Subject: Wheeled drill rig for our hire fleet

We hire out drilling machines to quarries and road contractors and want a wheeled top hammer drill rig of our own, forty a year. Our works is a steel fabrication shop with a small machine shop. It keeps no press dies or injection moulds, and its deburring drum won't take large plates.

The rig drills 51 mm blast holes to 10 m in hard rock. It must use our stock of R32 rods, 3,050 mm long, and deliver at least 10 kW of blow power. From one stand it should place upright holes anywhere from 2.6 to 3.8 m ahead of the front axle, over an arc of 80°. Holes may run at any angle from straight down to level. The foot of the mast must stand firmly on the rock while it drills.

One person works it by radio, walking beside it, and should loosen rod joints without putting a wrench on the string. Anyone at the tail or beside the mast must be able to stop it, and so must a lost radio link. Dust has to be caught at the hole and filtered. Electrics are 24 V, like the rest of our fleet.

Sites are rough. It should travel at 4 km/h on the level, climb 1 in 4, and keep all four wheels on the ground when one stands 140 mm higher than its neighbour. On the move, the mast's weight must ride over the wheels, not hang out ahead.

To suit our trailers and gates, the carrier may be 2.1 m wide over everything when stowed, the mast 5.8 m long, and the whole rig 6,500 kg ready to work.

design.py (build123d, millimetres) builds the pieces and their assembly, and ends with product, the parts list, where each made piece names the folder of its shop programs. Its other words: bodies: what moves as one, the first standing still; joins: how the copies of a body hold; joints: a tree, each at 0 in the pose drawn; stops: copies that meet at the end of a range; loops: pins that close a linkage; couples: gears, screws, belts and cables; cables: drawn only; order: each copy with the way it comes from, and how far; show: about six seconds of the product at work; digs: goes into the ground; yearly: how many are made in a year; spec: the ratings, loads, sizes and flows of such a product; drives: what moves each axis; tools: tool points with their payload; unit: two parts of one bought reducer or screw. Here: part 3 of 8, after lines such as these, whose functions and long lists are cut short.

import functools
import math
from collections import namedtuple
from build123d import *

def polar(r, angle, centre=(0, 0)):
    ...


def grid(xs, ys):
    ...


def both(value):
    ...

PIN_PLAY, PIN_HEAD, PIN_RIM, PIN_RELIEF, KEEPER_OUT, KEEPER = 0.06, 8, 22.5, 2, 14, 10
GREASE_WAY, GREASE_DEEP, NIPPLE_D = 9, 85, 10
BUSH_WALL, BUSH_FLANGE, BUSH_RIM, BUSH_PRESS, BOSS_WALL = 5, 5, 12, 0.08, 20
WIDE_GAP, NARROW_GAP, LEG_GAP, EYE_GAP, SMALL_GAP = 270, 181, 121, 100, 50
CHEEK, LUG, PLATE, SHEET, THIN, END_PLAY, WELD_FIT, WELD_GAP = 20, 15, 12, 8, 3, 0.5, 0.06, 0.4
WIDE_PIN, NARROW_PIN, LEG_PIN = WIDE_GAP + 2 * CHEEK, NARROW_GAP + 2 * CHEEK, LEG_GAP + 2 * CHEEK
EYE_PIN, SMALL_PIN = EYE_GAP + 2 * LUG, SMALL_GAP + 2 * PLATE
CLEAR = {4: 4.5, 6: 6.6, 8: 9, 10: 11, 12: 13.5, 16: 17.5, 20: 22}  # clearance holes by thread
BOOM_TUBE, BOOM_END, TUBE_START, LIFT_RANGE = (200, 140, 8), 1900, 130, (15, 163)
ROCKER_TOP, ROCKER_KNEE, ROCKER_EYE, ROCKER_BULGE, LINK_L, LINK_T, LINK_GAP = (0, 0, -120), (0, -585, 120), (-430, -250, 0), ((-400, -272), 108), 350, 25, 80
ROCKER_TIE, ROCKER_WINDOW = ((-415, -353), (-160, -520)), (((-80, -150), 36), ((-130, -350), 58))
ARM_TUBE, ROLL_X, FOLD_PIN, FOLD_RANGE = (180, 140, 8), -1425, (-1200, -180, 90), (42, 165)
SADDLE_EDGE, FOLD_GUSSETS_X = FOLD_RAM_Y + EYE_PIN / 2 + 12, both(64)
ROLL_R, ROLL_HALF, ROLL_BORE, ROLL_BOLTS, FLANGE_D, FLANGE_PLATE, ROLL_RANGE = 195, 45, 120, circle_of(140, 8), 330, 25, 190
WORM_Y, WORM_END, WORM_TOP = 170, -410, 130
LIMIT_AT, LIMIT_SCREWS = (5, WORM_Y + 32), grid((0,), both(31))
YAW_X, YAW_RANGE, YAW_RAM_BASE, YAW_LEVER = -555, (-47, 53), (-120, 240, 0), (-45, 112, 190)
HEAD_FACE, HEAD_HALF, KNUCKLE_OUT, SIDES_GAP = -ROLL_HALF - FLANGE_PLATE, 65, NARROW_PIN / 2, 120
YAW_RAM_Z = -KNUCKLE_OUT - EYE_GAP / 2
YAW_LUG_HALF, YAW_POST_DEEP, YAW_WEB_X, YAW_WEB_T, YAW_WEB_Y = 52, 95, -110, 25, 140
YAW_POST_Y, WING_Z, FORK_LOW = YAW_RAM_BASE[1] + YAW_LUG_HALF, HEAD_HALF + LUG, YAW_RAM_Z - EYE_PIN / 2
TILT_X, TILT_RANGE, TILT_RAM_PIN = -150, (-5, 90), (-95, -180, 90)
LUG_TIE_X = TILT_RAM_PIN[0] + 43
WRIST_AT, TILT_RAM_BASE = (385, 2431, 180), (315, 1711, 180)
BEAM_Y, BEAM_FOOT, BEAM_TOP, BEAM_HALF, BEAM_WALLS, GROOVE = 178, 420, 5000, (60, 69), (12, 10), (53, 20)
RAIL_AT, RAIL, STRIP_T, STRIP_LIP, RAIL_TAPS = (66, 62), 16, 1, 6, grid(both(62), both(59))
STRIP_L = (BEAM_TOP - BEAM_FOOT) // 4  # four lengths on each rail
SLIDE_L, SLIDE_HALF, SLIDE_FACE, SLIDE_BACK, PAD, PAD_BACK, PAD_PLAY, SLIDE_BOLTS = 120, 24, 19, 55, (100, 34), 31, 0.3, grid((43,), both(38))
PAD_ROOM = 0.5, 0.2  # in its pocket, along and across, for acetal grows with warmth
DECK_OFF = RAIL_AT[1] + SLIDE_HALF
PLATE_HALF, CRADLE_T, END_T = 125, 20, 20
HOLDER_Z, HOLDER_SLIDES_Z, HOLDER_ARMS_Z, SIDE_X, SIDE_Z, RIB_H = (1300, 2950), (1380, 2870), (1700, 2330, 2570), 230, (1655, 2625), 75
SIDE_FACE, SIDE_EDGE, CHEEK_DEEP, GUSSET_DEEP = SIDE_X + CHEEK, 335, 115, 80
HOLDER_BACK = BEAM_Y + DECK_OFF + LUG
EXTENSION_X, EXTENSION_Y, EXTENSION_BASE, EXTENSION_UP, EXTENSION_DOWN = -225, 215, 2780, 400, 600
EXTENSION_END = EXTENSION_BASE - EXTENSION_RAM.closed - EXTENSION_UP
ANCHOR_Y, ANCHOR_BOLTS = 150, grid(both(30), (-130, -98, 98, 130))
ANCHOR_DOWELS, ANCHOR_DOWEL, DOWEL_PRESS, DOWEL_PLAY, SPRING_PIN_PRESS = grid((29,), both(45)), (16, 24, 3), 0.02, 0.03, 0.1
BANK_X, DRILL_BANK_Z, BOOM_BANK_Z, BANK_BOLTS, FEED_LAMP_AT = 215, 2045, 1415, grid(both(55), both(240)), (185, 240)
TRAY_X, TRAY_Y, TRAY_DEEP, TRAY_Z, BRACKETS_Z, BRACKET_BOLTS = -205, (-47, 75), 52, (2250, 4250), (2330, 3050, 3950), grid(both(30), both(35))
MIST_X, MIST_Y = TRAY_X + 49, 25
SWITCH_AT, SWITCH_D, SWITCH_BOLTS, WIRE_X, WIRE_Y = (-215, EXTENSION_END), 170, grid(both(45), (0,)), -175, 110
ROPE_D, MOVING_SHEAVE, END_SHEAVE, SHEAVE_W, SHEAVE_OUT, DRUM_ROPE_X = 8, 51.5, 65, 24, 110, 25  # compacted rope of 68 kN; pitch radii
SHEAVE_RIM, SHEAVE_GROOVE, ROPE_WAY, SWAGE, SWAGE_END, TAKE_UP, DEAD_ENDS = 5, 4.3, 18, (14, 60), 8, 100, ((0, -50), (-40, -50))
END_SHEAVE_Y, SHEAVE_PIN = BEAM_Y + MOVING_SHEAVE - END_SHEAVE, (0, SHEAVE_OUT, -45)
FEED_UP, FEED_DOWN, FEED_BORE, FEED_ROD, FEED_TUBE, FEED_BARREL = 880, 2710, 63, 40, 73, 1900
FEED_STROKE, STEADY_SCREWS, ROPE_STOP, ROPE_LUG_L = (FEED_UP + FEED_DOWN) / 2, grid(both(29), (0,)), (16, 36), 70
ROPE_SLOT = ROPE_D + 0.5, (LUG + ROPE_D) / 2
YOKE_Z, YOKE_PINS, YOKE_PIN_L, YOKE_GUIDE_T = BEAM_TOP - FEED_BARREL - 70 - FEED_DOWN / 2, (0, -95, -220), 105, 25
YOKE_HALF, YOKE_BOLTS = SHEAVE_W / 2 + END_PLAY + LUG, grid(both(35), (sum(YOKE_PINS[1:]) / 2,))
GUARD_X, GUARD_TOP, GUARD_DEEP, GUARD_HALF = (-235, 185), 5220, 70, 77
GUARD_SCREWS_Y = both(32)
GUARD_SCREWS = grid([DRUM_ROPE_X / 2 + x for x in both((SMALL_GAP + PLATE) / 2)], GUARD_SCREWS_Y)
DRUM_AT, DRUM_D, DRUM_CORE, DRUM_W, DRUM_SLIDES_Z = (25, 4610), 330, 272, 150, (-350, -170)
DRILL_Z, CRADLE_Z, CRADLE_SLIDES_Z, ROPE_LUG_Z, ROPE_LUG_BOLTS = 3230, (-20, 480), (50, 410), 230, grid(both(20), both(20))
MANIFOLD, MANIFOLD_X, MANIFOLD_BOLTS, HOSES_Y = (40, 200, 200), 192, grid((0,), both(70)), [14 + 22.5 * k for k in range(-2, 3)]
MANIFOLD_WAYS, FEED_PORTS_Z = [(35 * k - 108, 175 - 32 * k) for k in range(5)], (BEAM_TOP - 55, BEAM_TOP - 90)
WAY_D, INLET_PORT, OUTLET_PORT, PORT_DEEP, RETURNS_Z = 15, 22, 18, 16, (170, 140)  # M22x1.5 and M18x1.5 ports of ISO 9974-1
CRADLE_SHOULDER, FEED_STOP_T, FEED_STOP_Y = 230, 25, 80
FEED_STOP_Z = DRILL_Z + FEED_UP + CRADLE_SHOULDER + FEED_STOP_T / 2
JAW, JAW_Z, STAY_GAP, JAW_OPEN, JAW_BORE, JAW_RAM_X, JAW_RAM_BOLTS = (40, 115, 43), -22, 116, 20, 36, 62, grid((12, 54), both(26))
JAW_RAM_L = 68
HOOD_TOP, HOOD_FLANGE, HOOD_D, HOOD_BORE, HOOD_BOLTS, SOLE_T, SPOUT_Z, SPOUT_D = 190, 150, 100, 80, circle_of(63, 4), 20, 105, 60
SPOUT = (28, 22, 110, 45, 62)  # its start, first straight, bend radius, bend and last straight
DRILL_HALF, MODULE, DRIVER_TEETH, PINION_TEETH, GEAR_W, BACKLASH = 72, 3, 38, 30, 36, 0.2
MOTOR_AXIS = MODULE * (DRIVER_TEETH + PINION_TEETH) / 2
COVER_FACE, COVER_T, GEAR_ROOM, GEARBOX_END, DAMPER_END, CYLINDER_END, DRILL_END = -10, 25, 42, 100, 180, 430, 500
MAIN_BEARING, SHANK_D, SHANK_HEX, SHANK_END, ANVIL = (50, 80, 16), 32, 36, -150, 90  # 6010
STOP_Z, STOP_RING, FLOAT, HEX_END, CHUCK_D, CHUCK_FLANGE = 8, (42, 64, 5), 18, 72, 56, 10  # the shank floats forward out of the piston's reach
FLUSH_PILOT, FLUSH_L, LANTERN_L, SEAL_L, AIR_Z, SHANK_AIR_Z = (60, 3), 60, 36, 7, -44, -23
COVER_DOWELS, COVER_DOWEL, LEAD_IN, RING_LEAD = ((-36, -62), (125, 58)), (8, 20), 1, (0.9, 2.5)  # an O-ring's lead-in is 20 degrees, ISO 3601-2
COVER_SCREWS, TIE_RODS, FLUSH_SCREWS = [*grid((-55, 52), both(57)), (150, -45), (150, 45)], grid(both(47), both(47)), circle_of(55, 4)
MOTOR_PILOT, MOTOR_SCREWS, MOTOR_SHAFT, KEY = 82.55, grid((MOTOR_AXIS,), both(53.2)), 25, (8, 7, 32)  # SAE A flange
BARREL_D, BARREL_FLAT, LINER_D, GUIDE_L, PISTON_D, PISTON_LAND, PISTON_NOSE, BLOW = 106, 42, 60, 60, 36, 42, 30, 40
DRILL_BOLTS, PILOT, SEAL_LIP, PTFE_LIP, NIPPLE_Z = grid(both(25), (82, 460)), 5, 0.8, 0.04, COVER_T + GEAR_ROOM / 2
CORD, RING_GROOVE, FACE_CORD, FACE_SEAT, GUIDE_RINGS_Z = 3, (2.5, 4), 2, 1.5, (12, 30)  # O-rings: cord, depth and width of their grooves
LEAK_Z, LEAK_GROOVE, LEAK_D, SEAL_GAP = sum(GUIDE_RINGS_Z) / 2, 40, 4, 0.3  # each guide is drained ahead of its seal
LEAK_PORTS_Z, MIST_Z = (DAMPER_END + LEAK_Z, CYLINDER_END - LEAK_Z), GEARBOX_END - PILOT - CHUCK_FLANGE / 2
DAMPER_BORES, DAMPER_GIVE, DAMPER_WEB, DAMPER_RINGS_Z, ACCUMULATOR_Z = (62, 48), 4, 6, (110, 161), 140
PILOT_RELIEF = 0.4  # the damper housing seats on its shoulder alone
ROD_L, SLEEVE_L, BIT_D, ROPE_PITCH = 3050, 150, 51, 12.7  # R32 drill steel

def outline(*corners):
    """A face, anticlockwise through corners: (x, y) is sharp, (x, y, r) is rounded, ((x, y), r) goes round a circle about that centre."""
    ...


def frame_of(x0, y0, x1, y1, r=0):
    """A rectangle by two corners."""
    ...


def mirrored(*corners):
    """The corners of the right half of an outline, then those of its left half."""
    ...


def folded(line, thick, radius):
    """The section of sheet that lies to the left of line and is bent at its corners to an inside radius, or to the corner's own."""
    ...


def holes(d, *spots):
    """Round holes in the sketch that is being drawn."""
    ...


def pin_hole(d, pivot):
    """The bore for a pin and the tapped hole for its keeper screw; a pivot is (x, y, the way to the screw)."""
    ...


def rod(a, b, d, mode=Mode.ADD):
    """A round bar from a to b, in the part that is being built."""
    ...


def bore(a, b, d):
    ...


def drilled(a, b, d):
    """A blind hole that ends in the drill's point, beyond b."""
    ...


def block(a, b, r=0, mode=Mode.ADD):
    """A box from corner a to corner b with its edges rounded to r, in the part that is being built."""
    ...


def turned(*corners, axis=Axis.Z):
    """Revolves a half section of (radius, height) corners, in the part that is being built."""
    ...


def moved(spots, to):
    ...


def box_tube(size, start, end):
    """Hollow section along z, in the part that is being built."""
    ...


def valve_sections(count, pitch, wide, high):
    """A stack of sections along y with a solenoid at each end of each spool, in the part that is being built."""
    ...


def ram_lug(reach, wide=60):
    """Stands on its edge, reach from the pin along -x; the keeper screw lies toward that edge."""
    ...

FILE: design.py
def make_rocker_plate():
    with BuildPart() as plate:
        with BuildSketch():
            add(outline((ROCKER_TOP[:2], 70), (-150, 20, 200), ROCKER_BULGE, (ROCKER_KNEE[:2], 65)))
            add(outline(*ROCKER_WINDOW), mode=Mode.SUBTRACT)
            for d, pivot in ((60, ROCKER_TOP), (50, ROCKER_KNEE), (70, ROCKER_EYE)):
                pin_hole(d, pivot)
        extrude(amount=CHEEK)
    return plate.part


def make_rocker_tie():
    with BuildPart() as tie:
        with BuildSketch():
            add(frame_of(0, -WIDE_GAP / 2, round(math.dist(*ROCKER_TIE)), WIDE_GAP / 2))
        extrude(amount=PLATE)
    return tie.part


def make_link_plate():
    r = 50 / 2 + BOSS_WALL
    with BuildPart() as plate:
        with BuildSketch():
            add(frame_of(22, -r + 4, LINK_L - 22, r - 4))
            holes(2 * r, (0, 0), (LINK_L, 0))
        extrude(amount=LINK_T)
    return plate.part


@functools.cache
def make_spacer(d, length):
    r, out, end = d / 2 + 0.2, d / 2 + 7, length / 2
    with BuildPart() as spacer:
        turned((r, -end), (out - 1, -end), (out, 1 - end), (out, end - 1), (out - 1, end), (r, end))
    return spacer.part


# Outer boom and rollover


def make_arm_tube():
    with BuildPart() as tube:
        box_tube(ARM_TUBE, TUBE_START, -ROLL_X - ROLL_HALF - FLANGE_PLATE)
    return tube.part


def make_fold_saddle():
    with BuildPart() as saddle:
        with BuildSketch():
            add(outline((-130, -70, 15), (110, -70, 15), (90, SADDLE_EDGE, 10), (-95, SADDLE_EDGE, 10)))
        extrude(amount=LUG)
    return saddle.part


def make_fold_gusset():
    """Ties the saddle's overhang, under each end of the outer lug, to the side of the tube."""
    with BuildPart() as gusset:
        with BuildSketch():
            high, wide, wall = ARM_TUBE
            add(outline((wide / 2, -high / 2), (SADDLE_EDGE - 4, -high / 2), (SADDLE_EDGE - 4, 20 - high / 2, 10), (wide / 2 + 14, high / 2 - 2 * wall, 8), (wide / 2, high / 2 - 2 * wall)))
        extrude(amount=PLATE)
    return gusset.part


def make_fold_lug():
    return ram_lug(-FOLD_PIN[1] - ARM_TUBE[0] / 2 - LUG, 80)


def make_arm_flange():
    with BuildPart() as flange:
        with BuildSketch():
            Circle(FLANGE_D / 2)
            holes(ROLL_BORE, (0, 0))
            holes(CLEAR[16], *ROLL_BOLTS)
        extrude(amount=FLANGE_PLATE)
    return flange.part


def make_rollover_housing():
    """With the worm across it and the motor at the worm's end."""
    with BuildPart() as housing:
        turned((80.1, ROLL_HALF), (ROLL_R - 8, ROLL_HALF), (ROLL_R, ROLL_HALF - 8), (ROLL_R, -27), (ROLL_R - 8, -35), (160.1, -35), (160.1, -4.8), (80.1, -4.8), (80.1, 20), (95, 20), (95, 35), (80.1, 35), axis=Axis.X)
        rod((5, WORM_Y + 32, WORM_TOP), (5, WORM_Y + 32, -220), 80)
        for x, y in moved(LIMIT_SCREWS, LIMIT_AT):
            bore((x, y, WORM_TOP), (x, y, WORM_TOP - 16), 6)
        rod((5, WORM_Y + 32, -220), (5, WORM_Y + 32, WORM_END), 90)
        block((-30, WORM_Y + 60, WORM_END + 10), (40, WORM_Y + 110, WORM_END + 90), 4)  # holding valve
        for y, z in ROLL_BOLTS:
            bore((ROLL_HALF, y, z), (ROLL_HALF - 32, y, z), 16)
    return housing.part


def make_rollover_wheel():
    with BuildPart() as wheel:
        turned((ROLL_BORE / 2, -ROLL_HALF), (ROLL_BORE / 2, ROLL_HALF - 2), (80, ROLL_HALF - 2), (80, 34.8), (94, 34.8), (94, 20.2), (80, 20.2), (80, -5), (160, -5), (160, -ROLL_HALF), axis=Axis.X)
        for y, z in ROLL_BOLTS:
            bore((-ROLL_HALF, y, z), (32 - ROLL_HALF, y, z), 16)
    return wheel.part


def make_limit_switch():
    """Geared to the worm's free end; one cam for each way cuts the valve's coil at the end of the range."""
    with BuildPart() as switch:
        rod((0, 0, 0), (0, 0, 5), 80)
        block((-34, -22, 0), (34, 22, 62), 4)
        rod((34, 0, 35), (46, 0, 35), 15)  # keyed plug
        for x, y in LIMIT_SCREWS:
            bore((x, y, 0), (x, y, 5), CLEAR[6])
    return switch.part


# Head and knuckle


def make_head_flange():
    ear = YAW_RAM_BASE[1]
    with BuildPart() as flange:
        with BuildSketch():
            add(outline(((0, 0), FLANGE_D / 2), (ear - 65, YAW_RAM_Z - 80, 15), (YAW_POST_Y + CHEEK + 8, YAW_RAM_Z - 80, 15), (YAW_POST_Y + CHEEK + 8, WING_Z + PLATE + 10, 15)))
            holes(ROLL_BORE, (0, 0))
            holes(CLEAR[16], *ROLL_BOLTS)
        extrude(amount=FLANGE_PLATE)
    return flange.part


def head_plate(window):
    with BuildPart() as plate:
        with BuildSketch():
            add(outline((HEAD_FACE, -100), (HEAD_FACE, 100), ((YAW_X, 0), 64)))
            holes(50 + 2 * BOSS_WALL + WELD_FIT, (YAW_X, 0))
            if window:
                add(frame_of(HEAD_FACE - 190, -52, HEAD_FACE - 25, 52, 25), mode=Mode.SUBTRACT)
        extrude(amount=LUG)
    return plate.part


def make_head_top():
    return head_plate(False)


def make_head_bottom():
    """The hoses come out through its window."""
    return head_plate(True)


def make_head_web():
    with BuildPart() as web:
        with BuildSketch():
            add(frame_of(YAW_X + 130, -HEAD_HALF, HEAD_FACE, HEAD_HALF))
        extrude(amount=SHEET)
    return web.part


def make_head_gusset():
    with BuildPart() as gusset:
        with BuildSketch():
            add(outline((YAW_X + 110, 0), (HEAD_FACE, 0), (HEAD_FACE, 50), (HEAD_FACE - 170, 65, 200), (YAW_X + 110, 10)))
        extrude(amount=SHEET)
    return gusset.part


def make_yaw_lug():
    with BuildPart() as lug:
        with BuildSketch():
            reach = HEAD_FACE - YAW_RAM_BASE[0]
            add(outline((-reach, YAW_LUG_HALF), (-reach, -YAW_LUG_HALF), (30, -YAW_LUG_HALF), ((0, 0), 45)))
            pin_hole(40, (0, 0, 180))
        extrude(amount=LUG)
    return lug.part


def make_yaw_post():
    """Carries the swing cylinder's lugs up to the two wings."""
    with BuildPart() as post:
        with BuildSketch():
            add(outline((HEAD_FACE - YAW_POST_DEEP + 12, FORK_LOW, 10), (HEAD_FACE, FORK_LOW), (HEAD_FACE, WING_Z + PLATE), (HEAD_FACE - YAW_POST_DEEP, WING_Z + PLATE), (HEAD_FACE - YAW_POST_DEEP, -WING_Z - PLATE - 30)))
        extrude(amount=CHEEK)
    return post.part


def make_head_wing():
    with BuildPart() as wing:
        with BuildSketch():
            add(outline((HEAD_FACE, SIDES_GAP / 2), (HEAD_FACE, YAW_POST_Y), (HEAD_FACE - YAW_POST_DEEP, YAW_POST_Y), (HEAD_FACE - 250, SIDES_GAP / 2 + 20, 10), (HEAD_FACE - 250, SIDES_GAP / 2)))
        extrude(amount=PLATE)
    return wing.part


def knuckle_plate(lever):
    with BuildPart() as plate:
        with BuildSketch():
            add(outline((TILT_X + 5, 85, 8), (TILT_X + 5, -85, 8), (-40, -85, 60), ((0, 0), 66), *([(YAW_LEVER[:2], 37), (YAW_WEB_X - 6, YAW_WEB_Y + 6, 8), (YAW_WEB_X - 6, 85, 8)] if lever else [(-40, 85, 60)])))
            pin_hole(50, (0, 0, 180))
            if lever:
                holes(40, YAW_LEVER[:2])
        extrude(amount=CHEEK)
    return plate.part


def make_knuckle_top():
    return knuckle_plate(False)


def make_knuckle_bottom():
    return knuckle_plate(True)


def make_knuckle_side():
    half = NARROW_GAP / 2
    with BuildPart() as side:
        with BuildSketch():
            add(outline((-62, -half), (-62, half), (TILT_X + 5, half), ((TILT_X, 0), 68), (TILT_X + 5, -half)))
            holes(50 + 2 * BOSS_WALL + WELD_FIT, (TILT_X, 0))
        extrude(amount=CHEEK)
    return side.part


def make_tilt_lug():
    x, low = TILT_RAM_PIN[0], -KNUCKLE_OUT - EYE_GAP - LUG
    with BuildPart() as lug:
        with BuildSketch():
            add(outline((x - 45, -KNUCKLE_OUT), (x - 45, low, 25), (LUG_TIE_X, low), (LUG_TIE_X, -KNUCKLE_OUT)))
            pin_hole(40, TILT_RAM_PIN)
        extrude(amount=LUG)
    return lug.part


def make_yaw_lever():
    with BuildPart() as lever:
        with BuildSketch():
            add(outline((YAW_WEB_X - 6, EYE_PIN / 2), (LUG_TIE_X + CHEEK, EYE_PIN / 2), (YAW_LEVER[:2], 37), (YAW_WEB_X - 6, YAW_WEB_Y + 6, 8)))
            pin_hole(40, YAW_LEVER)
        extrude(amount=LUG)
    return lever.part


def make_yaw_web():
    """The back of the swing cylinder's fork."""
    with BuildPart() as web:
        with BuildSketch():
            add(frame_of(EYE_PIN / 2, FORK_LOW + LUG, YAW_WEB_Y, -KNUCKLE_OUT))
        extrude(amount=YAW_WEB_T)
    return web.part


def make_lug_tie():
    """Joins the two tilt lugs behind the rod's eye."""
    with BuildPart() as tie:
        with BuildSketch():
            add(frame_of(-EYE_PIN / 2, FORK_LOW, EYE_PIN / 2, -KNUCKLE_OUT))
        extrude(amount=CHEEK)
    return tie.part


# Feed holder


def slide_taps(heights):
    return [(side * (RAIL_AT[0] + x), z + dz) for side in (-1, 1) for z in heights for x, dz in SLIDE_BOLTS]


def make_holder_base():
    with BuildPart() as base:
        with BuildSketch():
            low, high, ear = *HOLDER_Z, EXTENSION_X - EYE_PIN / 2 - 10
            add(outline((-PLATE_HALF, low, 15), (PLATE_HALF, low, 15), (PLATE_HALF, high, 15), (-PLATE_HALF, high, 15), (ear, EXTENSION_BASE + 75, 15), (ear, EXTENSION_BASE - 75, 40), (-PLATE_HALF, 2350, 200)))
            holes(12, *slide_taps(HOLDER_SLIDES_Z))
            with Locations(*grid((0,), range(1600, 2700, 400))):
                SlotOverall(320, 70, rotation=90, mode=Mode.SUBTRACT)
        extrude(amount=LUG)
    return base.part


def make_holder_rib():
    """Drawn as seen from the boom."""
    low, high, back = HOLDER_Z[0] + 20, HOLDER_Z[1] - 20, HOLDER_BACK + RIB_H
    with BuildPart() as rib:
        with BuildSketch():
            add(outline((HOLDER_BACK, low), (HOLDER_BACK + 30, low), (back, SIDE_Z[0], 100), (back, SIDE_Z[1], 100), (HOLDER_BACK + 30, high), (HOLDER_BACK, high)))
        extrude(amount=LUG)
    return rib.part


def make_holder_arm():
    rib, back = EYE_PIN / 2, HOLDER_BACK + RIB_H - 10
    with BuildPart() as arm:
        with BuildSketch():
            add(outline((SIDE_X, 110), (SIDE_X, back - 20), (rib, back), (rib, HOLDER_BACK), (PLATE_HALF + 6, HOLDER_BACK), (PLATE_HALF + 6, 240, 20), (SIDE_X - 20, 110)))
        extrude(amount=CHEEK)
    return arm.part


def make_holder_side():
    with BuildPart() as side:
        with BuildSketch():
            low, high = SIDE_Z
            top, bottom = HOLDER_ARMS_Z[1] - 15, HOLDER_ARMS_Z[0] + CHEEK + 15
            add(outline((-122, low, 10), (125, low, 10), (125, bottom - 50), (SIDE_EDGE, bottom - 50, 10), (SIDE_EDGE, bottom, 10), (125, bottom + 40, 30), (125, top, 30), (SIDE_EDGE, top, 10), (SIDE_EDGE, high, 20), (-122, high, 10)))
        extrude(amount=CHEEK)
    return side.part


def make_holder_cheek():
    """Runs from the tilt cylinder's base to the wrist; the two make a deep channel with the side."""
    with BuildPart() as cheek:
        with BuildSketch():
            (low, high), edge = SIDE_Z, SIDE_FACE + CHEEK_DEEP
            add(outline((SIDE_FACE, low), (edge, low, 15), (edge, WRIST_AT[1] - 79, 15), (WRIST_AT[:2], 72), (SIDE_FACE + 60, high, 15), (SIDE_FACE, high)))
            pin_hole(50, WRIST_AT)
            pin_hole(40, TILT_RAM_BASE)
        extrude(amount=CHEEK)
    return cheek.part


def make_holder_gusset():
    """Backs an arm from outside, up to the cheek."""
    with BuildPart() as gusset:
        with BuildSketch():
            add(outline((SIDE_FACE, NARROW_PIN / 2), (SIDE_FACE + GUSSET_DEEP, NARROW_PIN / 2), (SIDE_FACE + GUSSET_DEEP, NARROW_PIN / 2 + 40, 30), (SIDE_FACE + 12, SIDE_EDGE - 15, 8), (SIDE_FACE, SIDE_EDGE - 15)))
        extrude(amount=CHEEK)
    return gusset.part


def make_holder_end():
    """Closes the channel below the tilt cylinder."""
    with BuildPart() as end:
        with BuildSketch():
            add(frame_of(SIDE_FACE, -NARROW_GAP / 2, SIDE_FACE + CHEEK_DEEP - 15, NARROW_GAP / 2))
        extrude(amount=LUG)
    return end.part


def make_extension_lug():
    return ram_lug(HOLDER_BACK - LUG - EXTENSION_Y)


def make_valve_shelf():
    with BuildPart() as shelf:
        with BuildSketch():
            add(outline((PLATE_HALF - BANK_X, -258), (80, -258, 15), (80, 258, 15), (PLATE_HALF - BANK_X, 258)))
            RectangleRounded(76, 420, 30, mode=Mode.SUBTRACT)  # the ports lie behind
            holes(8, *BANK_BOLTS)
        extrude(amount=SHEET)
    return shelf.part


def bank_foot():
    block((-70, -255, 0), (70, 255, 12))
    for x, y in BANK_BOLTS:
        bore((x, y, 0), (x, y, 12), CLEAR[8])


def make_drill_valves():
    with BuildPart() as valves:
        bank_foot()
        valve_sections(8, 54, 110, 110)
    return valves.part


def make_boom_valves():
    """Under its aluminium cover."""
    with BuildPart() as valves:
        bank_foot()
        block((-72, -222, 8), (72, 222, 105), 8)
    return valves.part


def make_slide_block():
    """About the middle of its rail: x outward, z along the beam."""
    with BuildPart() as slide:
        block((SLIDE_FACE, -SLIDE_HALF, -SLIDE_L / 2), (SLIDE_BACK, SLIDE_HALF, SLIDE_L / 2))
        with BuildSketch(Plane.YZ.offset(SLIDE_FACE)):
            RectangleRounded(PAD[1] + PAD_ROOM[1], PAD[0] + PAD_ROOM[0], 7)
        extrude(amount=PAD_BACK - SLIDE_FACE, mode=Mode.SUBTRACT)
        for x, z in SLIDE_BOLTS:
            bore((x, -SLIDE_HALF, z), (x, SLIDE_HALF, z), CLEAR[12])
    return slide.part


def make_slide_pad():
    apex = RAIL + (STRIP_T + PAD_PLAY) * math.sqrt(2)
    with BuildPart() as pad:
        with BuildSketch(Plane.YZ.offset(6)):
            RectangleRounded(PAD[1], PAD[0], 7)
        extrude(amount=PAD_BACK - 6)
        with BuildSketch():
            add(outline((0, -apex), (apex, 0), (0, apex)))
        extrude(amount=PAD[0], both=True, mode=Mode.SUBTRACT)
    return pad.part


# Feed beam


def beam_section():
    (half, deep), (side, back), (x, y) = BEAM_HALF, BEAM_WALLS, RAIL_AT
    outer = [(half, y - RAIL + x - half, 1), (x, y - RAIL, 1.5), (x + RAIL, y, 1.5), (x, y + RAIL, 1.5), (x - (y + RAIL - deep), deep, 1)]
    inner = [(GROOVE[0], GROOVE[1], 1), (half - side, GROOVE[1], 1), (half - side, deep - back, 5)]
    rings = [mirrored(*((u, -v, r) for u, v, r in reversed(quarter)), *quarter) for quarter in (outer, inner)]
    return outline(*rings[0]) - outline(*rings[1])


def make_feed_beam():
    with BuildPart() as beam:
        extrude(Pos(0, 0, BEAM_FOOT) * beam_section(), BEAM_TOP - BEAM_FOOT, dir=(0, 0, 1))
        for x, y in RAIL_TAPS:
            bore((x, y, BEAM_FOOT), (x, y, BEAM_FOOT + 32), 12)
            bore((x, y, BEAM_TOP), (x, y, BEAM_TOP - 32), 12)
        for z in BRACKETS_Z:
            for y, dz in BRACKET_BOLTS:
                bore((-BEAM_HALF[0], y, z + dz), (BEAM_WALLS[0] - BEAM_HALF[0], y, z + dz), 8)
        for y, dz in ANCHOR_DOWELS:
            bore((-BEAM_HALF[0], y, EXTENSION_END + dz), (BEAM_WALLS[0] - BEAM_HALF[0], y, EXTENSION_END + dz), ANCHOR_DOWEL[0])
        for z in FEED_PORTS_Z:
            bore((-BEAM_HALF[0], 0, z), (0, 0, z), 20)
        for side, z, bolts in ((-1, EXTENSION_END, ANCHOR_BOLTS), (1, FEED_STOP_Z, BRACKET_BOLTS)):
            for y, dz in bolts:
                bore((side * BEAM_HALF[0], y, z + dz), (side * (BEAM_HALF[0] - BEAM_WALLS[0]), y, z + dz), 8)
    return beam.part


def make_rail_strip():
    """About the middle of its rail, which its lips reach round."""
    lip = STRIP_LIP / math.sqrt(2)
    with BuildPart() as strip:
        with BuildSketch():
            add(folded([(-lip, RAIL - lip), (0, RAIL), (RAIL, 0), (0, -RAIL), (-lip, lip - RAIL)], STRIP_T, 1.5))
        extrude(amount=STRIP_L)
    return strip.part


def end_holes(dead_end):
    """In the sketch of an end plate: the beam's screws, the dead end of the rope, and its way, which passes the made-up rope's studs and stops."""
    holes(CLEAR[12], *moved([*RAIL_TAPS, dead_end], (0, BEAM_Y)))
    holes(ROPE_WAY, (0, BEAM_Y + MOVING_SHEAVE))


def make_top_plate():
    front = BEAM_Y - DECK_OFF + 3
    with BuildPart() as plate:
        with BuildSketch():
            add(outline((-88, front, 8), (-10, front), (-10, front + 16, 6), (DRUM_ROPE_X + 12, front + 16, 6), (DRUM_ROPE_X + 12, front), (88, front, 8), (88, 2 * BEAM_Y - front, 8), (-88, 2 * BEAM_Y - front, 8)))
            end_holes(DEAD_ENDS[1])
            holes(CLEAR[16], (0, BEAM_Y))
            holes(ROPE_WAY, (DRUM_ROPE_X, BEAM_Y + MOVING_SHEAVE))
        extrude(amount=END_T)
    return plate.part


def jaw_ram_bolts():
    return [(side * (JAW_RAM_X + x), y) for side in (-1, 1) for x, y in JAW_RAM_BOLTS]


def make_foot_end():
    back = BEAM_Y + DECK_OFF - 3
    with BuildPart() as plate:
        with BuildSketch():
            add(outline((-85, -80, 20), (85, -80, 20), (130, -42, 15), (130, 70, 25), (88, 110, 25), (88, back, 8), (-88, back, 8), (-88, 150, 25), ((WIRE_X, WIRE_Y), 18), (-130, 60, 25), (-130, -42, 15)))
            end_holes(DEAD_ENDS[0])
            holes(ROPE_WAY, (0, END_SHEAVE_Y - END_SHEAVE))
            holes(5, (WIRE_X, WIRE_Y))
            holes(HOOD_BORE - 16, (0, 0))
            holes(10, *jaw_ram_bolts())
        extrude(amount=END_T)
    return plate.part


def sheave_lug(top):
    with BuildPart() as lug:
        with BuildSketch():
            add(outline((-52, 0), (-38, 0), (-38, 45, 15), (45, 45, 15), (45, 0), (90, 0), *top))
            pin_hole(30, SHEAVE_PIN)
        extrude(amount=PLATE)
    return lug.part


def make_foot_sheave_lug():
    return sheave_lug([((0, SHEAVE_OUT), 48)])


def make_top_sheave_lug():
    high = GUARD_TOP - THIN - BEAM_TOP - END_T
    with BuildPart() as lug:
        add(sheave_lug([(52, high), (-52, high)]))
        for y in GUARD_SCREWS_Y:
            bore((y, high, PLATE / 2), (y, high - 17, PLATE / 2), 6)
    return lug.part


def make_top_guard():
    with BuildPart() as guard:
        with BuildSketch():
            add(folded([(GUARD_HALF, -GUARD_DEEP), (GUARD_HALF, 0), (-GUARD_HALF, 0), (-GUARD_HALF, -GUARD_DEEP)], THIN, 6))
        extrude(amount=GUARD_X[1] - GUARD_X[0])
        for x, y in GUARD_SCREWS:
            bore((y, 0, x - GUARD_X[0]), (y, -THIN, x - GUARD_X[0]), CLEAR[6])
    return guard.part


@functools.cache
def make_sheave(pitch):
    rim, root, half = pitch + SHEAVE_RIM, pitch - ROPE_D / 2, SHEAVE_W / 2
    with BuildPart() as sheave:
        turned((17, -half), (rim, -half), (rim, -SHEAVE_GROOVE), (root, -SHEAVE_GROOVE, ROPE_D / 2), (root, SHEAVE_GROOVE, ROPE_D / 2), (rim, SHEAVE_GROOVE), (rim, half), (17, half))
    return sheave.part


def make_sheave_bush():
    lead = math.tan(math.radians(20))
    with BuildPart() as bush:
        turned((15.4, 0), (17 - lead, 0), (17, 1), (17, 19), (17 - lead, 20), (15.4, 20), (15, 19.6), (15, 0.4))
        with Locations((0, -17, 0)):
            Box(0.372, 34, 60, mode=Mode.SUBTRACT)  # the joint
    return bush.part


def make_rope_terminal(take_up=0):
    """From the inner face of its end plate; the nuts can draw it in by take_up."""
    with BuildPart() as terminal:
        d, long = SWAGE
        turned((0, -take_up - long), (d / 2, -take_up - long), (d / 2, -take_up), (6, -take_up), (6, END_T + 30), (0, END_T + 30))
        bore((0, 0, -take_up - long), (0, 0, -take_up - SWAGE_END), ROPE_D)
    return terminal.part

def make_feed_barrel():
    """Hangs from its base."""
    with BuildPart() as barrel:
        rod((0, 0, 0), (0, 0, -FEED_BARREL), FEED_TUBE)
        bore((0, 0, 0), (0, 0, -28), 16)
        bore((0, 0, -40), (0, 0, -75 - FEED_STROKE), FEED_BORE)
        bore((0, 0, -40), (0, 0, -FEED_BARREL), FEED_ROD + 0.1)
        for x, y in STEADY_SCREWS:
            bore((x, y, -FEED_BARREL), (x, y, 12 - FEED_BARREL), 6)
    return barrel.part


def make_barrel_steady():
    """Holds the barrel's mouth in the grooves of the beam, so that the rod doesn't buckle; it goes on from the side."""
    x, y = (size - PAD_PLAY for size in GROOVE)
    with BuildPart() as steady:
        with BuildSketch():
            add(frame_of(-x, -y, x, y, 3))
            Circle(FEED_TUBE / 2)
            add(outline(((0, 0), FEED_ROD / 2 + 1), ((0, FEED_TUBE), FEED_ROD / 2 + 1)), mode=Mode.SUBTRACT)
            holes(CLEAR[6], *STEADY_SCREWS)
        extrude(amount=PLATE)
    return steady.part


def make_feed_rod():
    """From its eye."""
    top = BEAM_TOP - 40 - FEED_DOWN / 2 - YOKE_Z
    with BuildPart() as piston:
        rod((-SHEAVE_W / 2, 0, 0), (SHEAVE_W / 2, 0, 0), 54)
        block((-SHEAVE_W / 2, -14, 0), (SHEAVE_W / 2, 14, 50))
        rod((0, 0, 45), (0, 0, top), FEED_ROD)
        rod((0, 0, top - 35), (0, 0, top), FEED_BORE - 0.1)
        bore((-SHEAVE_W, 0, 0), (SHEAVE_W, 0, 0), 30)
    return piston.part


def yoke_bar(half, thick, hole, lug=False):
    with BuildPart() as bar:
        with BuildSketch():
            add(frame_of(-half, YOKE_PINS[-1] - 35, half, 35, 10))
            holes(hole, *grid((0,), YOKE_PINS))
            if lug:
                holes(16, (half - 18, YOKE_PINS[1] / 2))  # the drum's rope
                holes(CLEAR[8], *YOKE_BOLTS)
        extrude(amount=thick)
    return bar.part


def make_yoke_plate():
    return yoke_bar(50, LUG, 30, lug=True)


def make_yoke_guide():
    return yoke_bar(GROOVE[1] - PAD_PLAY, YOKE_GUIDE_T, 29.8)


def make_yoke_pin():
    r, end = (30 - PIN_PLAY) / 2, YOKE_PIN_L / 2
    with BuildPart() as pin:
        turned((0, -end), (r - 1, -end), (r, 1 - end), (r, end - 1), (r - 1, end), (0, end))
    return pin.part


def make_anchor_plate():
    with BuildPart() as plate:
        with BuildSketch():
            RectangleRounded(86, 290, 8)
            holes(CLEAR[8], *ANCHOR_BOLTS)
            holes(ANCHOR_DOWEL[0], *ANCHOR_DOWELS)
        extrude(amount=LUG)
    return plate.part


def make_anchor_lug():
    foot = ANCHOR_Y + CHEEK
    with BuildPart() as lug:
        with BuildSketch():
            add(outline((foot, -48), ((EXTENSION_Y, 0), 38), (foot, 48)))
            pin_hole(30, (EXTENSION_Y, 0, 180))
        extrude(amount=PLATE)
    return lug.part


def make_bracket_foot():
    with BuildPart() as foot:
        with BuildSketch():
            RectangleRounded(82, 96, 8)
            holes(CLEAR[8], *BRACKET_BOLTS)
        extrude(amount=SHEET)
    return foot.part


def make_tray_bracket():
    start, back = -BEAM_HALF[0] - SHEET, TRAY_X - 25
    with BuildPart() as bracket:
        with BuildSketch():
            add(outline((start, BEAM_Y - 22), (start, BEAM_Y + 20), (-140, BEAM_Y + 20, 10), (-156, 160, 10), (back, 110, 30), (back, TRAY_Y[0] + 20, 10), (TRAY_X, TRAY_Y[0] + 20), (TRAY_X, TRAY_Y[1] + 4),
                        (-150, TRAY_Y[1] + 4, 10), (-130, BEAM_Y - 22, 15)))
        extrude(amount=SHEET)
    return bracket.part


def make_hose_tray():
    near, far = TRAY_Y
    with BuildPart() as tray:
        with BuildSketch():
            add(folded([(TRAY_X + TRAY_DEEP, far), (TRAY_X, far), (TRAY_X, near), (TRAY_X + TRAY_DEEP, near)], THIN, 6))
        extrude(amount=TRAY_Z[1] - TRAY_Z[0])
    return tray.part


def make_bulkhead():
    with BuildPart() as bulkhead:
        with BuildSketch():
            add(frame_of(TRAY_X - 6, TRAY_Y[0] - 10, TRAY_X + TRAY_DEEP + 8, TRAY_Y[1] + 10, 8))
            holes(10, (MIST_X, MIST_Y))
            add(outline(((TRAY_X + 26, HOSES_Y[0]), 13), ((TRAY_X + 26, HOSES_Y[-1]), 13)), mode=Mode.SUBTRACT)
        extrude(amount=SHEET)
    return bulkhead.part


def make_tray_stay():
    with BuildPart() as stay:
        with BuildSketch():
            add(frame_of(TRAY_X + 12, TRAY_Z[1] - 50, TRAY_X + 42, GUARD_TOP - 15))
        extrude(amount=SHEET)
    return stay.part


def make_anchor_arm():
    start, end = -BEAM_HALF[0] - LUG, EXTENSION_X - 55
    with BuildPart() as arm:
        with BuildSketch():
            add(outline((start, -76), (start, 76), (end, 52, 10), (end, -52, 10)))
            holes(8, *moved(SWITCH_BOLTS, (SWITCH_AT[0], 0)))
        extrude(amount=CHEEK)
    return arm.part


def make_feed_stop():
    """Reaches forward to the shoulder of the cradle, which meets it as the cylinder comes to its own end."""
    start = BEAM_HALF[0] + SHEET
    with BuildPart() as stop:
        with BuildSketch():
            add(outline((start, BEAM_Y + 20), (start, BEAM_Y - 20), (145, BEAM_Y - 20, 20), (180, FEED_STOP_Y, 5), (210, FEED_STOP_Y, 5), (210, BEAM_Y + 20, 70)))
        extrude(amount=FEED_STOP_T)
    return stop.part


def make_trip_switch():
    with BuildPart() as switch:
        turned((0, 0), (SWITCH_D / 2, 0), (SWITCH_D / 2, 70, 20), (20, 76), (20, 88, 6), (0, 88))
        for x, y in SWITCH_BOLTS:
            bore((x, y, 0), (x, y, 10), CLEAR[8])
            bore((x, y, 10), (x, y, 90), 20)
    return switch.part


# Rod support and suction hood


def make_jaw_barrel():
    """Its rod points to -x."""
    with BuildPart() as barrel:
        block((0, -36, 2 * JAW_Z), (JAW_RAM_L, 36, 0), 2)
        bore((0, 0, JAW_Z), (20, 0, JAW_Z), 20.1)
        bore((20, 0, JAW_Z), (40 + JAW_OPEN, 0, JAW_Z), 32)
        for x, y in JAW_RAM_BOLTS:
            bore((x, y, 0), (x, y, 2 * JAW_Z), CLEAR[10])
    return barrel.part


def make_jaw_rod():
    """Drawn out."""
    reach = JAW[0] + END_PLAY - JAW_RAM_X
    with BuildPart() as piston:
        turned((0, reach - 11), (6, reach - 11), (6, reach), (10, reach), (10, 20), (15.95, 20), (15.95, 40), (0, 40), axis=Axis.X)
    return piston.part


def make_jaw():
    """Slides under the foot's end plate, between its stays. The pair guides the rod, and bites the coupling sleeve with its edges while the threads are rattled loose."""
    long, wide, thick = JAW
    with BuildPart() as jaw:
        with BuildSketch(Plane.XY.offset(-thick / 2)):
            add(frame_of(0, -wide / 2, long, wide / 2, 5))
            holes(JAW_BORE, (-END_PLAY, 0))
        extrude(amount=thick)
        bore((long, 0, 0), (long - 17, 0, 0), 12)
    return jaw.part


def make_foot_stay():
    with BuildPart() as stay:
        with BuildSketch():
            add(outline(*mirrored((60, HOOD_TOP + LUG), (85, 320, 60), (85, BEAM_FOOT - END_T))))
            holes(70, (0, 285))
        extrude(amount=PLATE)
    return stay.part


def make_hood_plate():
    with BuildPart() as plate:
        with BuildSketch():
            RectangleRounded(150, 164, 12)
            holes(BIT_D + 6, (0, 0))
            holes(10, *HOOD_BOLTS)
        extrude(amount=LUG)
    return plate.part


def make_suction_hood():
    inside, neck, rim = HOOD_BORE / 2, HOOD_D / 2, HOOD_FLANGE / 2
    with BuildPart() as hood:
        turned((inside, SOLE_T), (rim, SOLE_T), (rim, SOLE_T + 12), (neck, SOLE_T + 12), (neck, HOOD_TOP - 12), (rim, HOOD_TOP - 12), (rim, HOOD_TOP), (inside, HOOD_TOP))
        bore((0, 0, SPOUT_Z), (rim, 0, SPOUT_Z), SPOUT_D + WELD_FIT)
        for x, y in HOOD_BOLTS:
            bore((x, y, HOOD_TOP), (x, y, HOOD_TOP - 12), CLEAR[10])
    return hood.part


def make_spout():
    start, first, radius, angle, last = SPOUT
    with BuildPart() as spout:
        with BuildLine(Plane.XZ):
            Line((start, 0), (start + first, 0))
            bend = JernArc((start + first, 0), (1, 0), radius, angle)
            PolarLine(bend @ 1, last, angle)
        with BuildSketch(Plane.YZ.offset(start)):
            Circle(SPOUT_D / 2)
            Circle(SPOUT_D / 2 - THIN, mode=Mode.SUBTRACT)
        sweep()
    return spout.part


def make_sole():
    with BuildPart() as sole:
        with BuildSketch():
            Circle(HOOD_FLANGE / 2)
            holes(HOOD_BORE, (0, 0))
        extrude(amount=SOLE_T)
    return sole.part


# Cradle and hose drum


def make_cradle():
    low, high = CRADLE_Z
    edge = MANIFOLD_X + MANIFOLD[0] / 2
    with BuildPart() as cradle:
        with BuildSketch():
            add(outline((-PLATE_HALF, low, 15), (edge, low, 15), (edge, CRADLE_SHOULDER, 10), (PLATE_HALF + 30, CRADLE_SHOULDER, 20), (PLATE_HALF, 330, 40), (PLATE_HALF, high, 15), (-PLATE_HALF, high, 15)))
            holes(12, *slide_taps(CRADLE_SLIDES_Z))
            holes(CLEAR[12], *DRILL_BOLTS)
            with Locations(*grid((0,), [ROPE_LUG_Z + z for z in both((ROPE_LUG_L + ROPE_STOP[1]) / 2)])):
                RectangleRounded(22, ROPE_STOP[1] + 6, 4, mode=Mode.SUBTRACT)  # room for the rope's stops
            holes(CLEAR[10], *moved(ROPE_LUG_BOLTS, (0, ROPE_LUG_Z)), *moved(MANIFOLD_BOLTS, (MANIFOLD_X, MANIFOLD[2] / 2)))
        extrude(amount=CRADLE_T)
    return cradle.part


def make_rope_lug():
    with BuildPart() as lug:
        with BuildSketch():
            RectangleRounded(66, ROPE_LUG_L, 6)
            holes(10, *ROPE_LUG_BOLTS)
        extrude(amount=LUG)
        block((-ROPE_SLOT[0] / 2, -ROPE_LUG_L, LUG - ROPE_SLOT[1]), (ROPE_SLOT[0] / 2, ROPE_LUG_L, LUG), mode=Mode.SUBTRACT)  # the rope is laid in, and the cradle closes the slot
    return lug.part


def make_rope_stop():
    """Swaged on the rope, one each side of the lug."""
    d, long = ROPE_STOP
    with BuildPart() as stop:
        turned((ROPE_D / 2, 0), (d / 2, 0), (d / 2, long), (ROPE_D / 2, long))
    return stop.part


def make_manifold():
    with BuildPart() as manifold:
        wide, deep, long = MANIFOLD
        face = DRILL_HALF - deep
        block((-wide / 2, face, 0), (wide / 2, DRILL_HALF, long))
        for y, z in MANIFOLD_WAYS:
            drilled((0, y, long), (0, y, z - 10), WAY_D)
            bore((0, y, long), (0, y, long - PORT_DEEP), INLET_PORT)
            bore((0, face, z), (0, y, z), WAY_D - 1)
            bore((0, face, z), (0, face + 11, z), OUTLET_PORT)
        for z, d in zip(RETURNS_Z, (12, 10)):  # the valve's second return, and the drain
            bore((-wide / 2, MANIFOLD_WAYS[1][0], z), (0, MANIFOLD_WAYS[1][0], z), d)
        for x, z in MANIFOLD_BOLTS:
            bore((x, DRILL_HALF, long / 2 + z), (x, DRILL_HALF - 26, long / 2 + z), 10)
    return manifold.part


def make_drum_carriage():
    low = DRUM_SLIDES_Z[0] - SLIDE_L / 2 - 5
    with BuildPart() as carriage:
        with BuildSketch():
            add(outline((-PLATE_HALF, low, 15), (PLATE_HALF, low, 15), (PLATE_HALF, -100, 30), ((DRUM_AT[0], 36), 38), (-PLATE_HALF, -100, 30)))
            holes(12, *slide_taps(DRUM_SLIDES_Z))
            holes(CLEAR[12], (DRUM_AT[0], 0))
            holes(16, (DRUM_ROPE_X, 46))  # its rope
        extrude(amount=CRADLE_T)
    return carriage.part


def make_hose_drum():
    rim, core = DRUM_D / 2, DRUM_CORE / 2
    with BuildPart() as drum:
        turned((20.2, 0), (rim, 0), (rim, 12), (core, 12), (core, DRUM_W - 12), (rim, DRUM_W - 12), (rim, DRUM_W - 3), (rim - 3, DRUM_W), (80, DRUM_W), (72, DRUM_W - 50), (20.2, DRUM_W - 50))
    return drum.part


def make_drum_axle():
    head = DRUM_W - 50 + 2 * END_PLAY
    with BuildPart() as axle:
        turned((0, 0), (19, 0), (20, 1), (20, head), (32, head), (32, head + 9), (31, head + 10), (0, head + 10))
        bore((0, 0, 0), (0, 0, 26), 12)
    return axle.part


# Rock drill


def gearbox_outline():
    return outline((-DRILL_HALF, -DRILL_HALF, 18), (MOTOR_AXIS + 66, -DRILL_HALF, 35), (MOTOR_AXIS + 66, DRILL_HALF, 35), (-DRILL_HALF, DRILL_HALF, 18))


def gear_rooms():
    """Where each gear turns, and the diameter of its room."""
    return ((0, 0), MODULE * (DRIVER_TEETH + 2) + 4), ((MOTOR_AXIS, 0), MODULE * (PINION_TEETH + 2) + 4)


def lead_in(d, z, way, size=(LEAD_IN, LEAD_IN)):
    """Chamfers the mouth, at height z, of a bore that runs that way along z, in the part that is being built."""
    out, deep = size
    with Locations(Plane((0, 0, z), z_dir=(0, 0, way))):
        Cone(d / 2 + out, d / 2, deep, align=(Align.CENTER, Align.CENTER, Align.MIN), mode=Mode.SUBTRACT)


def make_gear_cover():
    with BuildPart() as cover:
        _, seat, wide = MAIN_BEARING
        floor = STOP_Z - STOP_RING[2]
        extrude(Pos(0, 0, COVER_FACE) * gearbox_outline(), COVER_T - COVER_FACE)
        bore((0, 0, COVER_T), (0, 0, COVER_T - wide), seat)
        bore((0, 0, COVER_T), (0, 0, floor), seat - 12)
        bore((0, 0, COVER_FACE), (0, 0, COVER_T), STOP_RING[0])
        bore((0, 0, COVER_FACE), (0, 0, COVER_FACE + FLUSH_PILOT[1] + 0.5), FLUSH_PILOT[0])
        lead_in(seat, COVER_T, -1)
        lead_in(FLUSH_PILOT[0], COVER_FACE, 1)
        for d, spots in ((CLEAR[10], COVER_SCREWS), (10, FLUSH_SCREWS), (COVER_DOWEL[0] + DOWEL_PLAY, COVER_DOWELS)):
            for x, y in spots:
                bore((x, y, COVER_FACE), (x, y, COVER_T), d)
    return cover.part


def make_stop_ring():
    """Guides the shank, and catches its hexagon when the string is pulled back."""
    with BuildPart() as ring:
        body, rim, thick = STOP_RING
        r, out, front, seat = SHANK_D / 2 + 0.05, (body + BUSH_PRESS) / 2, COVER_FACE + FLUSH_PILOT[1] + 0.5, STOP_Z - thick
        turned((r, front), (out - 0.5, front), (out, front + 1), (out, seat), (rim / 2, seat), (rim / 2, STOP_Z), (r + 0.5, STOP_Z), (r, STOP_Z - 0.5))
    return ring.part


def make_chuck_bush():
    """Turns with the driver and passes the feed force from the damper to the shank; only its wide face slides, in oil mist."""
    with BuildPart() as bush:
        face = GEARBOX_END - PILOT
        rod((0, 0, face - CHUCK_FLANGE), (0, 0, face), CHUCK_D)
        with BuildSketch(Plane.XY.offset(HEX_END)):
            RegularPolygon(SHANK_HEX / 2, 6, major_radius=False)
        extrude(amount=face - CHUCK_FLANGE - HEX_END)
        bore((0, 0, HEX_END), (0, 0, face), PISTON_NOSE + 1)
    return bush.part


def make_gear_housing():
    _, seat, wide = MAIN_BEARING
    floor = COVER_T + GEAR_ROOM
    with BuildPart() as housing:
        extrude(Pos(0, 0, COVER_T) * gearbox_outline(), GEARBOX_END - COVER_T)
        for (x, y), d in gear_rooms():
            bore((x, y, COVER_T), (x, y, floor), d)
        bore((0, 0, floor), (0, 0, floor + wide), seat)
        bore((0, 0, floor), (0, 0, floor + wide + 2), seat - 12)
        bore((0, 0, floor), (0, 0, GEARBOX_END), CHUCK_D + 1)
        lead_in(seat, floor, 1)
        bore((0, -DRILL_HALF, MIST_Z), (0, 0, MIST_Z), 5)
        for x, y in COVER_DOWELS:
            bore((x, y, COVER_T), (x, y, COVER_T + 14), COVER_DOWEL[0])
        bore((0, 0, GEARBOX_END - PILOT), (0, 0, GEARBOX_END), seat - 12)
        bore((0, -DRILL_HALF, NIPPLE_Z), (0, 0, NIPPLE_Z), NIPPLE_D)
        bore((MOTOR_AXIS, 0, floor), (MOTOR_AXIS, 0, GEARBOX_END), MOTOR_PILOT)
        for x, y in COVER_SCREWS:
            bore((x, y, COVER_T), (x, y, COVER_T + 20), 10)
        for x, y in TIE_RODS + MOTOR_SCREWS:
            bore((x, y, GEARBOX_END), (x, y, GEARBOX_END - 22), 12)
        for x, z in DRILL_BOLTS[::2]:
            bore((x, DRILL_HALF, z), (x, DRILL_HALF - 21, z), 12)
    return housing.part


def spur_gear(teeth):
    """The face of an involute gear of 20 degrees, with a tooth on +x."""
    pitch = MODULE * teeth / 2
    base, root, tip = pitch * math.cos(math.radians(20)), pitch - 1.25 * MODULE, pitch + MODULE

    def involute(r):
        pressure = math.acos(min(base / r, 1))
        return math.degrees(math.tan(pressure) - pressure)

    def half(r):
        return 90 / teeth - math.degrees(BACKLASH / 4 / pitch) + involute(pitch) - involute(r)

    start = max(base, root)
    radii, edges = [start + (tip - start) * (k / 5) ** 1.5 for k in range(6)], []
    for k in range(teeth):
        turn, step = k * 360 / teeth, 360 / teeth
        edges += [Edge.make_spline([Vector(*polar(r, turn + side * half(r))) for r in radii]) for side in (-1, 1)]
        edges.append(Edge.make_three_point_arc(polar(tip, turn - half(tip)), polar(tip, turn), polar(tip, turn + half(tip))))
        gap = [polar(start, turn + half(start)), *(polar(root, turn + step / 2 + land) for land in both(math.degrees(0.3 * MODULE / root))), polar(start, turn + step - half(start))]
        edges += [Edge.make_line(a, b) for a, b in zip(gap, gap[1:])]
    return Face(Wire(edges))


@functools.cache
def make_driver():
    """The rotation gear; the shank slides in its hexagon."""
    journal, _, wide = MAIN_BEARING
    front, rear = COVER_T, COVER_T + GEAR_ROOM
    with BuildPart() as driver:
        extrude(Pos(0, 0, front + (GEAR_ROOM - GEAR_W) / 2) * spur_gear(DRIVER_TEETH), GEAR_W, dir=(0, 0, 1))
        rod((0, 0, front), (0, 0, rear), journal + 8)
        rod((0, 0, front - wide), (0, 0, rear + wide), journal + 0.02)
        with BuildSketch():
            RegularPolygon(SHANK_HEX / 2 + 0.1, 6, major_radius=False)
        extrude(amount=GEARBOX_END, mode=Mode.SUBTRACT)
    return driver.part


@functools.cache
def make_drill_pinion():
    with BuildPart() as gear:
        extrude(spur_gear(PINION_TEETH), GEAR_ROOM - 2, dir=(0, 0, 1))
        bore((0, 0, 0), (0, 0, GEAR_ROOM), MOTOR_SHAFT + 0.02)
        block((0, -KEY[0] / 2, 0), (MOTOR_SHAFT / 2 + 3.3, KEY[0] / 2, GEAR_ROOM), mode=Mode.SUBTRACT)
    return gear.part


def make_bearing_outer():
    _, out, wide = MAIN_BEARING
    with BuildPart() as ring:
        turned((35, 0), (out / 2, 0), (out / 2, wide), (35, wide), (35, 11), (32.6, 10), (32.6, 6), (35, 5))
    return ring.part


def make_bearing_inner():
    inside, _, wide = MAIN_BEARING
    with BuildPart() as ring:
        turned((inside / 2, 0), (30, 0), (30, 2), (34.9, 2), (34.9, 4.9), (32.5, 5.9), (32.5, 10.1), (34.9, 11.1), (34.9, wide - 2), (30, wide - 2), (30, wide), (inside / 2, wide))
    return ring.part


def make_rotation_motor():
    """From the face of its flange."""
    with BuildPart() as motor:
        with BuildSketch():
            add(outline(((0, 53.2), 13), ((0, 0), 45)))
            add(outline(((0, -53.2), 13), ((0, 0), 45)))
            holes(CLEAR[12], *grid((0,), both(53.2)))
        extrude(amount=14)
        turned((0, -6), (MOTOR_PILOT / 2 - 0.03, -6), (MOTOR_PILOT / 2 - 0.03, 0), (36, 0), (36, 70), (45, 80), (45, 150, 6), (0, 150))
        block((0, -30, 80), (52, 30, 135), 3)  # ports
        bore((0, 0, -6), (0, 0, 60), MOTOR_SHAFT + 0.1)
        bore((0, 0, 30), (0, 0, 60), 45)
    return motor.part


def make_rotation_shaft():
    end = COVER_T + 2 - GEARBOX_END
    with BuildPart() as shaft:
        turned((0, end), (MOTOR_SHAFT / 2, end), (MOTOR_SHAFT / 2, 30.2), (22, 30.2), (22, 59.8), (0, 59.8))
        block((MOTOR_SHAFT / 2 - 4, -KEY[0] / 2, end + 3), (MOTOR_SHAFT, KEY[0] / 2, end + 3 + KEY[2]), mode=Mode.SUBTRACT)
    return shaft.part


def make_key():
    with BuildPart() as key:
        block((0, -KEY[0] / 2, 0), (KEY[1], KEY[0] / 2, KEY[2]))
    return key.part


def make_flushing_head():
    """From the cover's face, which its spigot enters."""
    with BuildPart() as head:
        (pilot, high), r = FLUSH_PILOT, SHANK_D / 2 + 0.25
        floor, out = high - LANTERN_L - 2 * SEAL_L, (pilot - PIN_PLAY) / 2
        turned((r, -FLUSH_L), (38, -FLUSH_L), (42, 4 - FLUSH_L), (42, -15), (67, -15), (67, 0), (out, 0), (out, high - 0.5), (out - 0.5, high), (21 + RING_LEAD[0], high), (21, high - RING_LEAD[1]), (21, floor), (r, floor))
        bore((0, 0, AIR_Z - COVER_FACE), (0, -50, AIR_Z - COVER_FACE), 12)
        for x, y in FLUSH_SCREWS:
            bore((x, y, 0), (x, y, -15), CLEAR[10])
    return head.part


@functools.cache
def make_rod_seal(d, lip):
    """Its lip is drawn free, into the rod that it presses on."""
    with BuildPart() as seal:
        turned((d / 2, 0), (d / 2 + 5, 0), (d / 2 + 5, 7), (d / 2 + 3.5, 7), (d / 2 + 2.5, 3), (d / 2 + 1.5, 7), (d / 2 - lip, 7), (d / 2 - lip, 3))
    return seal.part


def make_lantern():
    """Keeps the flushing seals apart and lets the air through to the shank."""
    with BuildPart() as lantern:
        turned((SHANK_D / 2 + 1.5, 0), (20.9, 0), (20.9, 1.5), (19, 1.5), (19, 10.5), (20.9, 10.5), (20.9, LANTERN_L), (SHANK_D / 2 + 1.5, LANTERN_L))
        bore((0, -25, 6), (0, 25, 6), 8)
    return lantern.part


def flatted_barrel(start, end):
    rod((0, 0, start), (0, 0, end), BARREL_D)
    block((-BARREL_D, -BARREL_FLAT, start), (BARREL_D, -BARREL_D, end), mode=Mode.SUBTRACT)


def groove(d, floor, z, wide):
    """Round the outside of the part that is being built, about a height."""
    revolve(Plane.XZ * frame_of(floor / 2, z - wide / 2, d / 2 + 1, z + wide / 2), Axis.Z, mode=Mode.SUBTRACT)


def ring_groove(d, z):
    groove(d, d - 2 * RING_GROOVE[0], z, RING_GROOVE[1])


@functools.cache
def make_o_ring(inside, cord):
    """Drawn free, into the face that squeezes it."""
    with BuildPart() as ring:
        Torus((inside + cord) / 2, cord / 2)
    return ring.part


def make_damper_housing():
    front = GEARBOX_END - PILOT + PILOT_RELIEF
    with BuildPart() as housing:
        flatted_barrel(GEARBOX_END, DAMPER_END + PILOT)
        rod((0, 0, front), (0, 0, GEARBOX_END), MAIN_BEARING[1] - 12.1)
        for d, end in zip((*DAMPER_BORES, PISTON_D + 2 * SEAL_GAP), (ACCUMULATOR_Z + 12, DAMPER_END - DAMPER_WEB, DAMPER_END)):
            bore((0, 0, 0), (0, 0, end), d)
        bore((0, 0, DAMPER_END), (0, 0, CYLINDER_END), LINER_D)
        for d, z in zip(DAMPER_BORES, (front, ACCUMULATOR_Z + 12)):
            lead_in(d, z, 1, RING_LEAD)
        bore((0, 0, ACCUMULATOR_Z), (0, -BARREL_D, ACCUMULATOR_Z), 16)
        bore((0, 0, ACCUMULATOR_Z), (-BARREL_D, 0, ACCUMULATOR_Z), 6)  # its oil
    return housing.part


def make_damping_piston():
    """Drawn forward, against the gear housing."""
    wide, narrow = (d / 2 - 0.05 for d in DAMPER_BORES)
    stop, step, end = GEARBOX_END - PILOT, ACCUMULATOR_Z - 14, DAMPER_END - DAMPER_WEB - DAMPER_GIVE
    with BuildPart() as piston:
        turned((PISTON_NOSE / 2 + 0.5, stop), (wide, stop), (wide, step), (narrow, step), (narrow, end), (PISTON_D / 2 + 0.5, end),
               (PISTON_D / 2 + 0.5, 122), (PISTON_NOSE / 2 + 0.5, 118))
        for d, z in zip(DAMPER_BORES, DAMPER_RINGS_Z):
            ring_groove(d, z)
    return piston.part


def seat_of(port):
    """The counterbore for the O-ring round a port."""
    return port.d + 2 + 2 * FACE_CORD
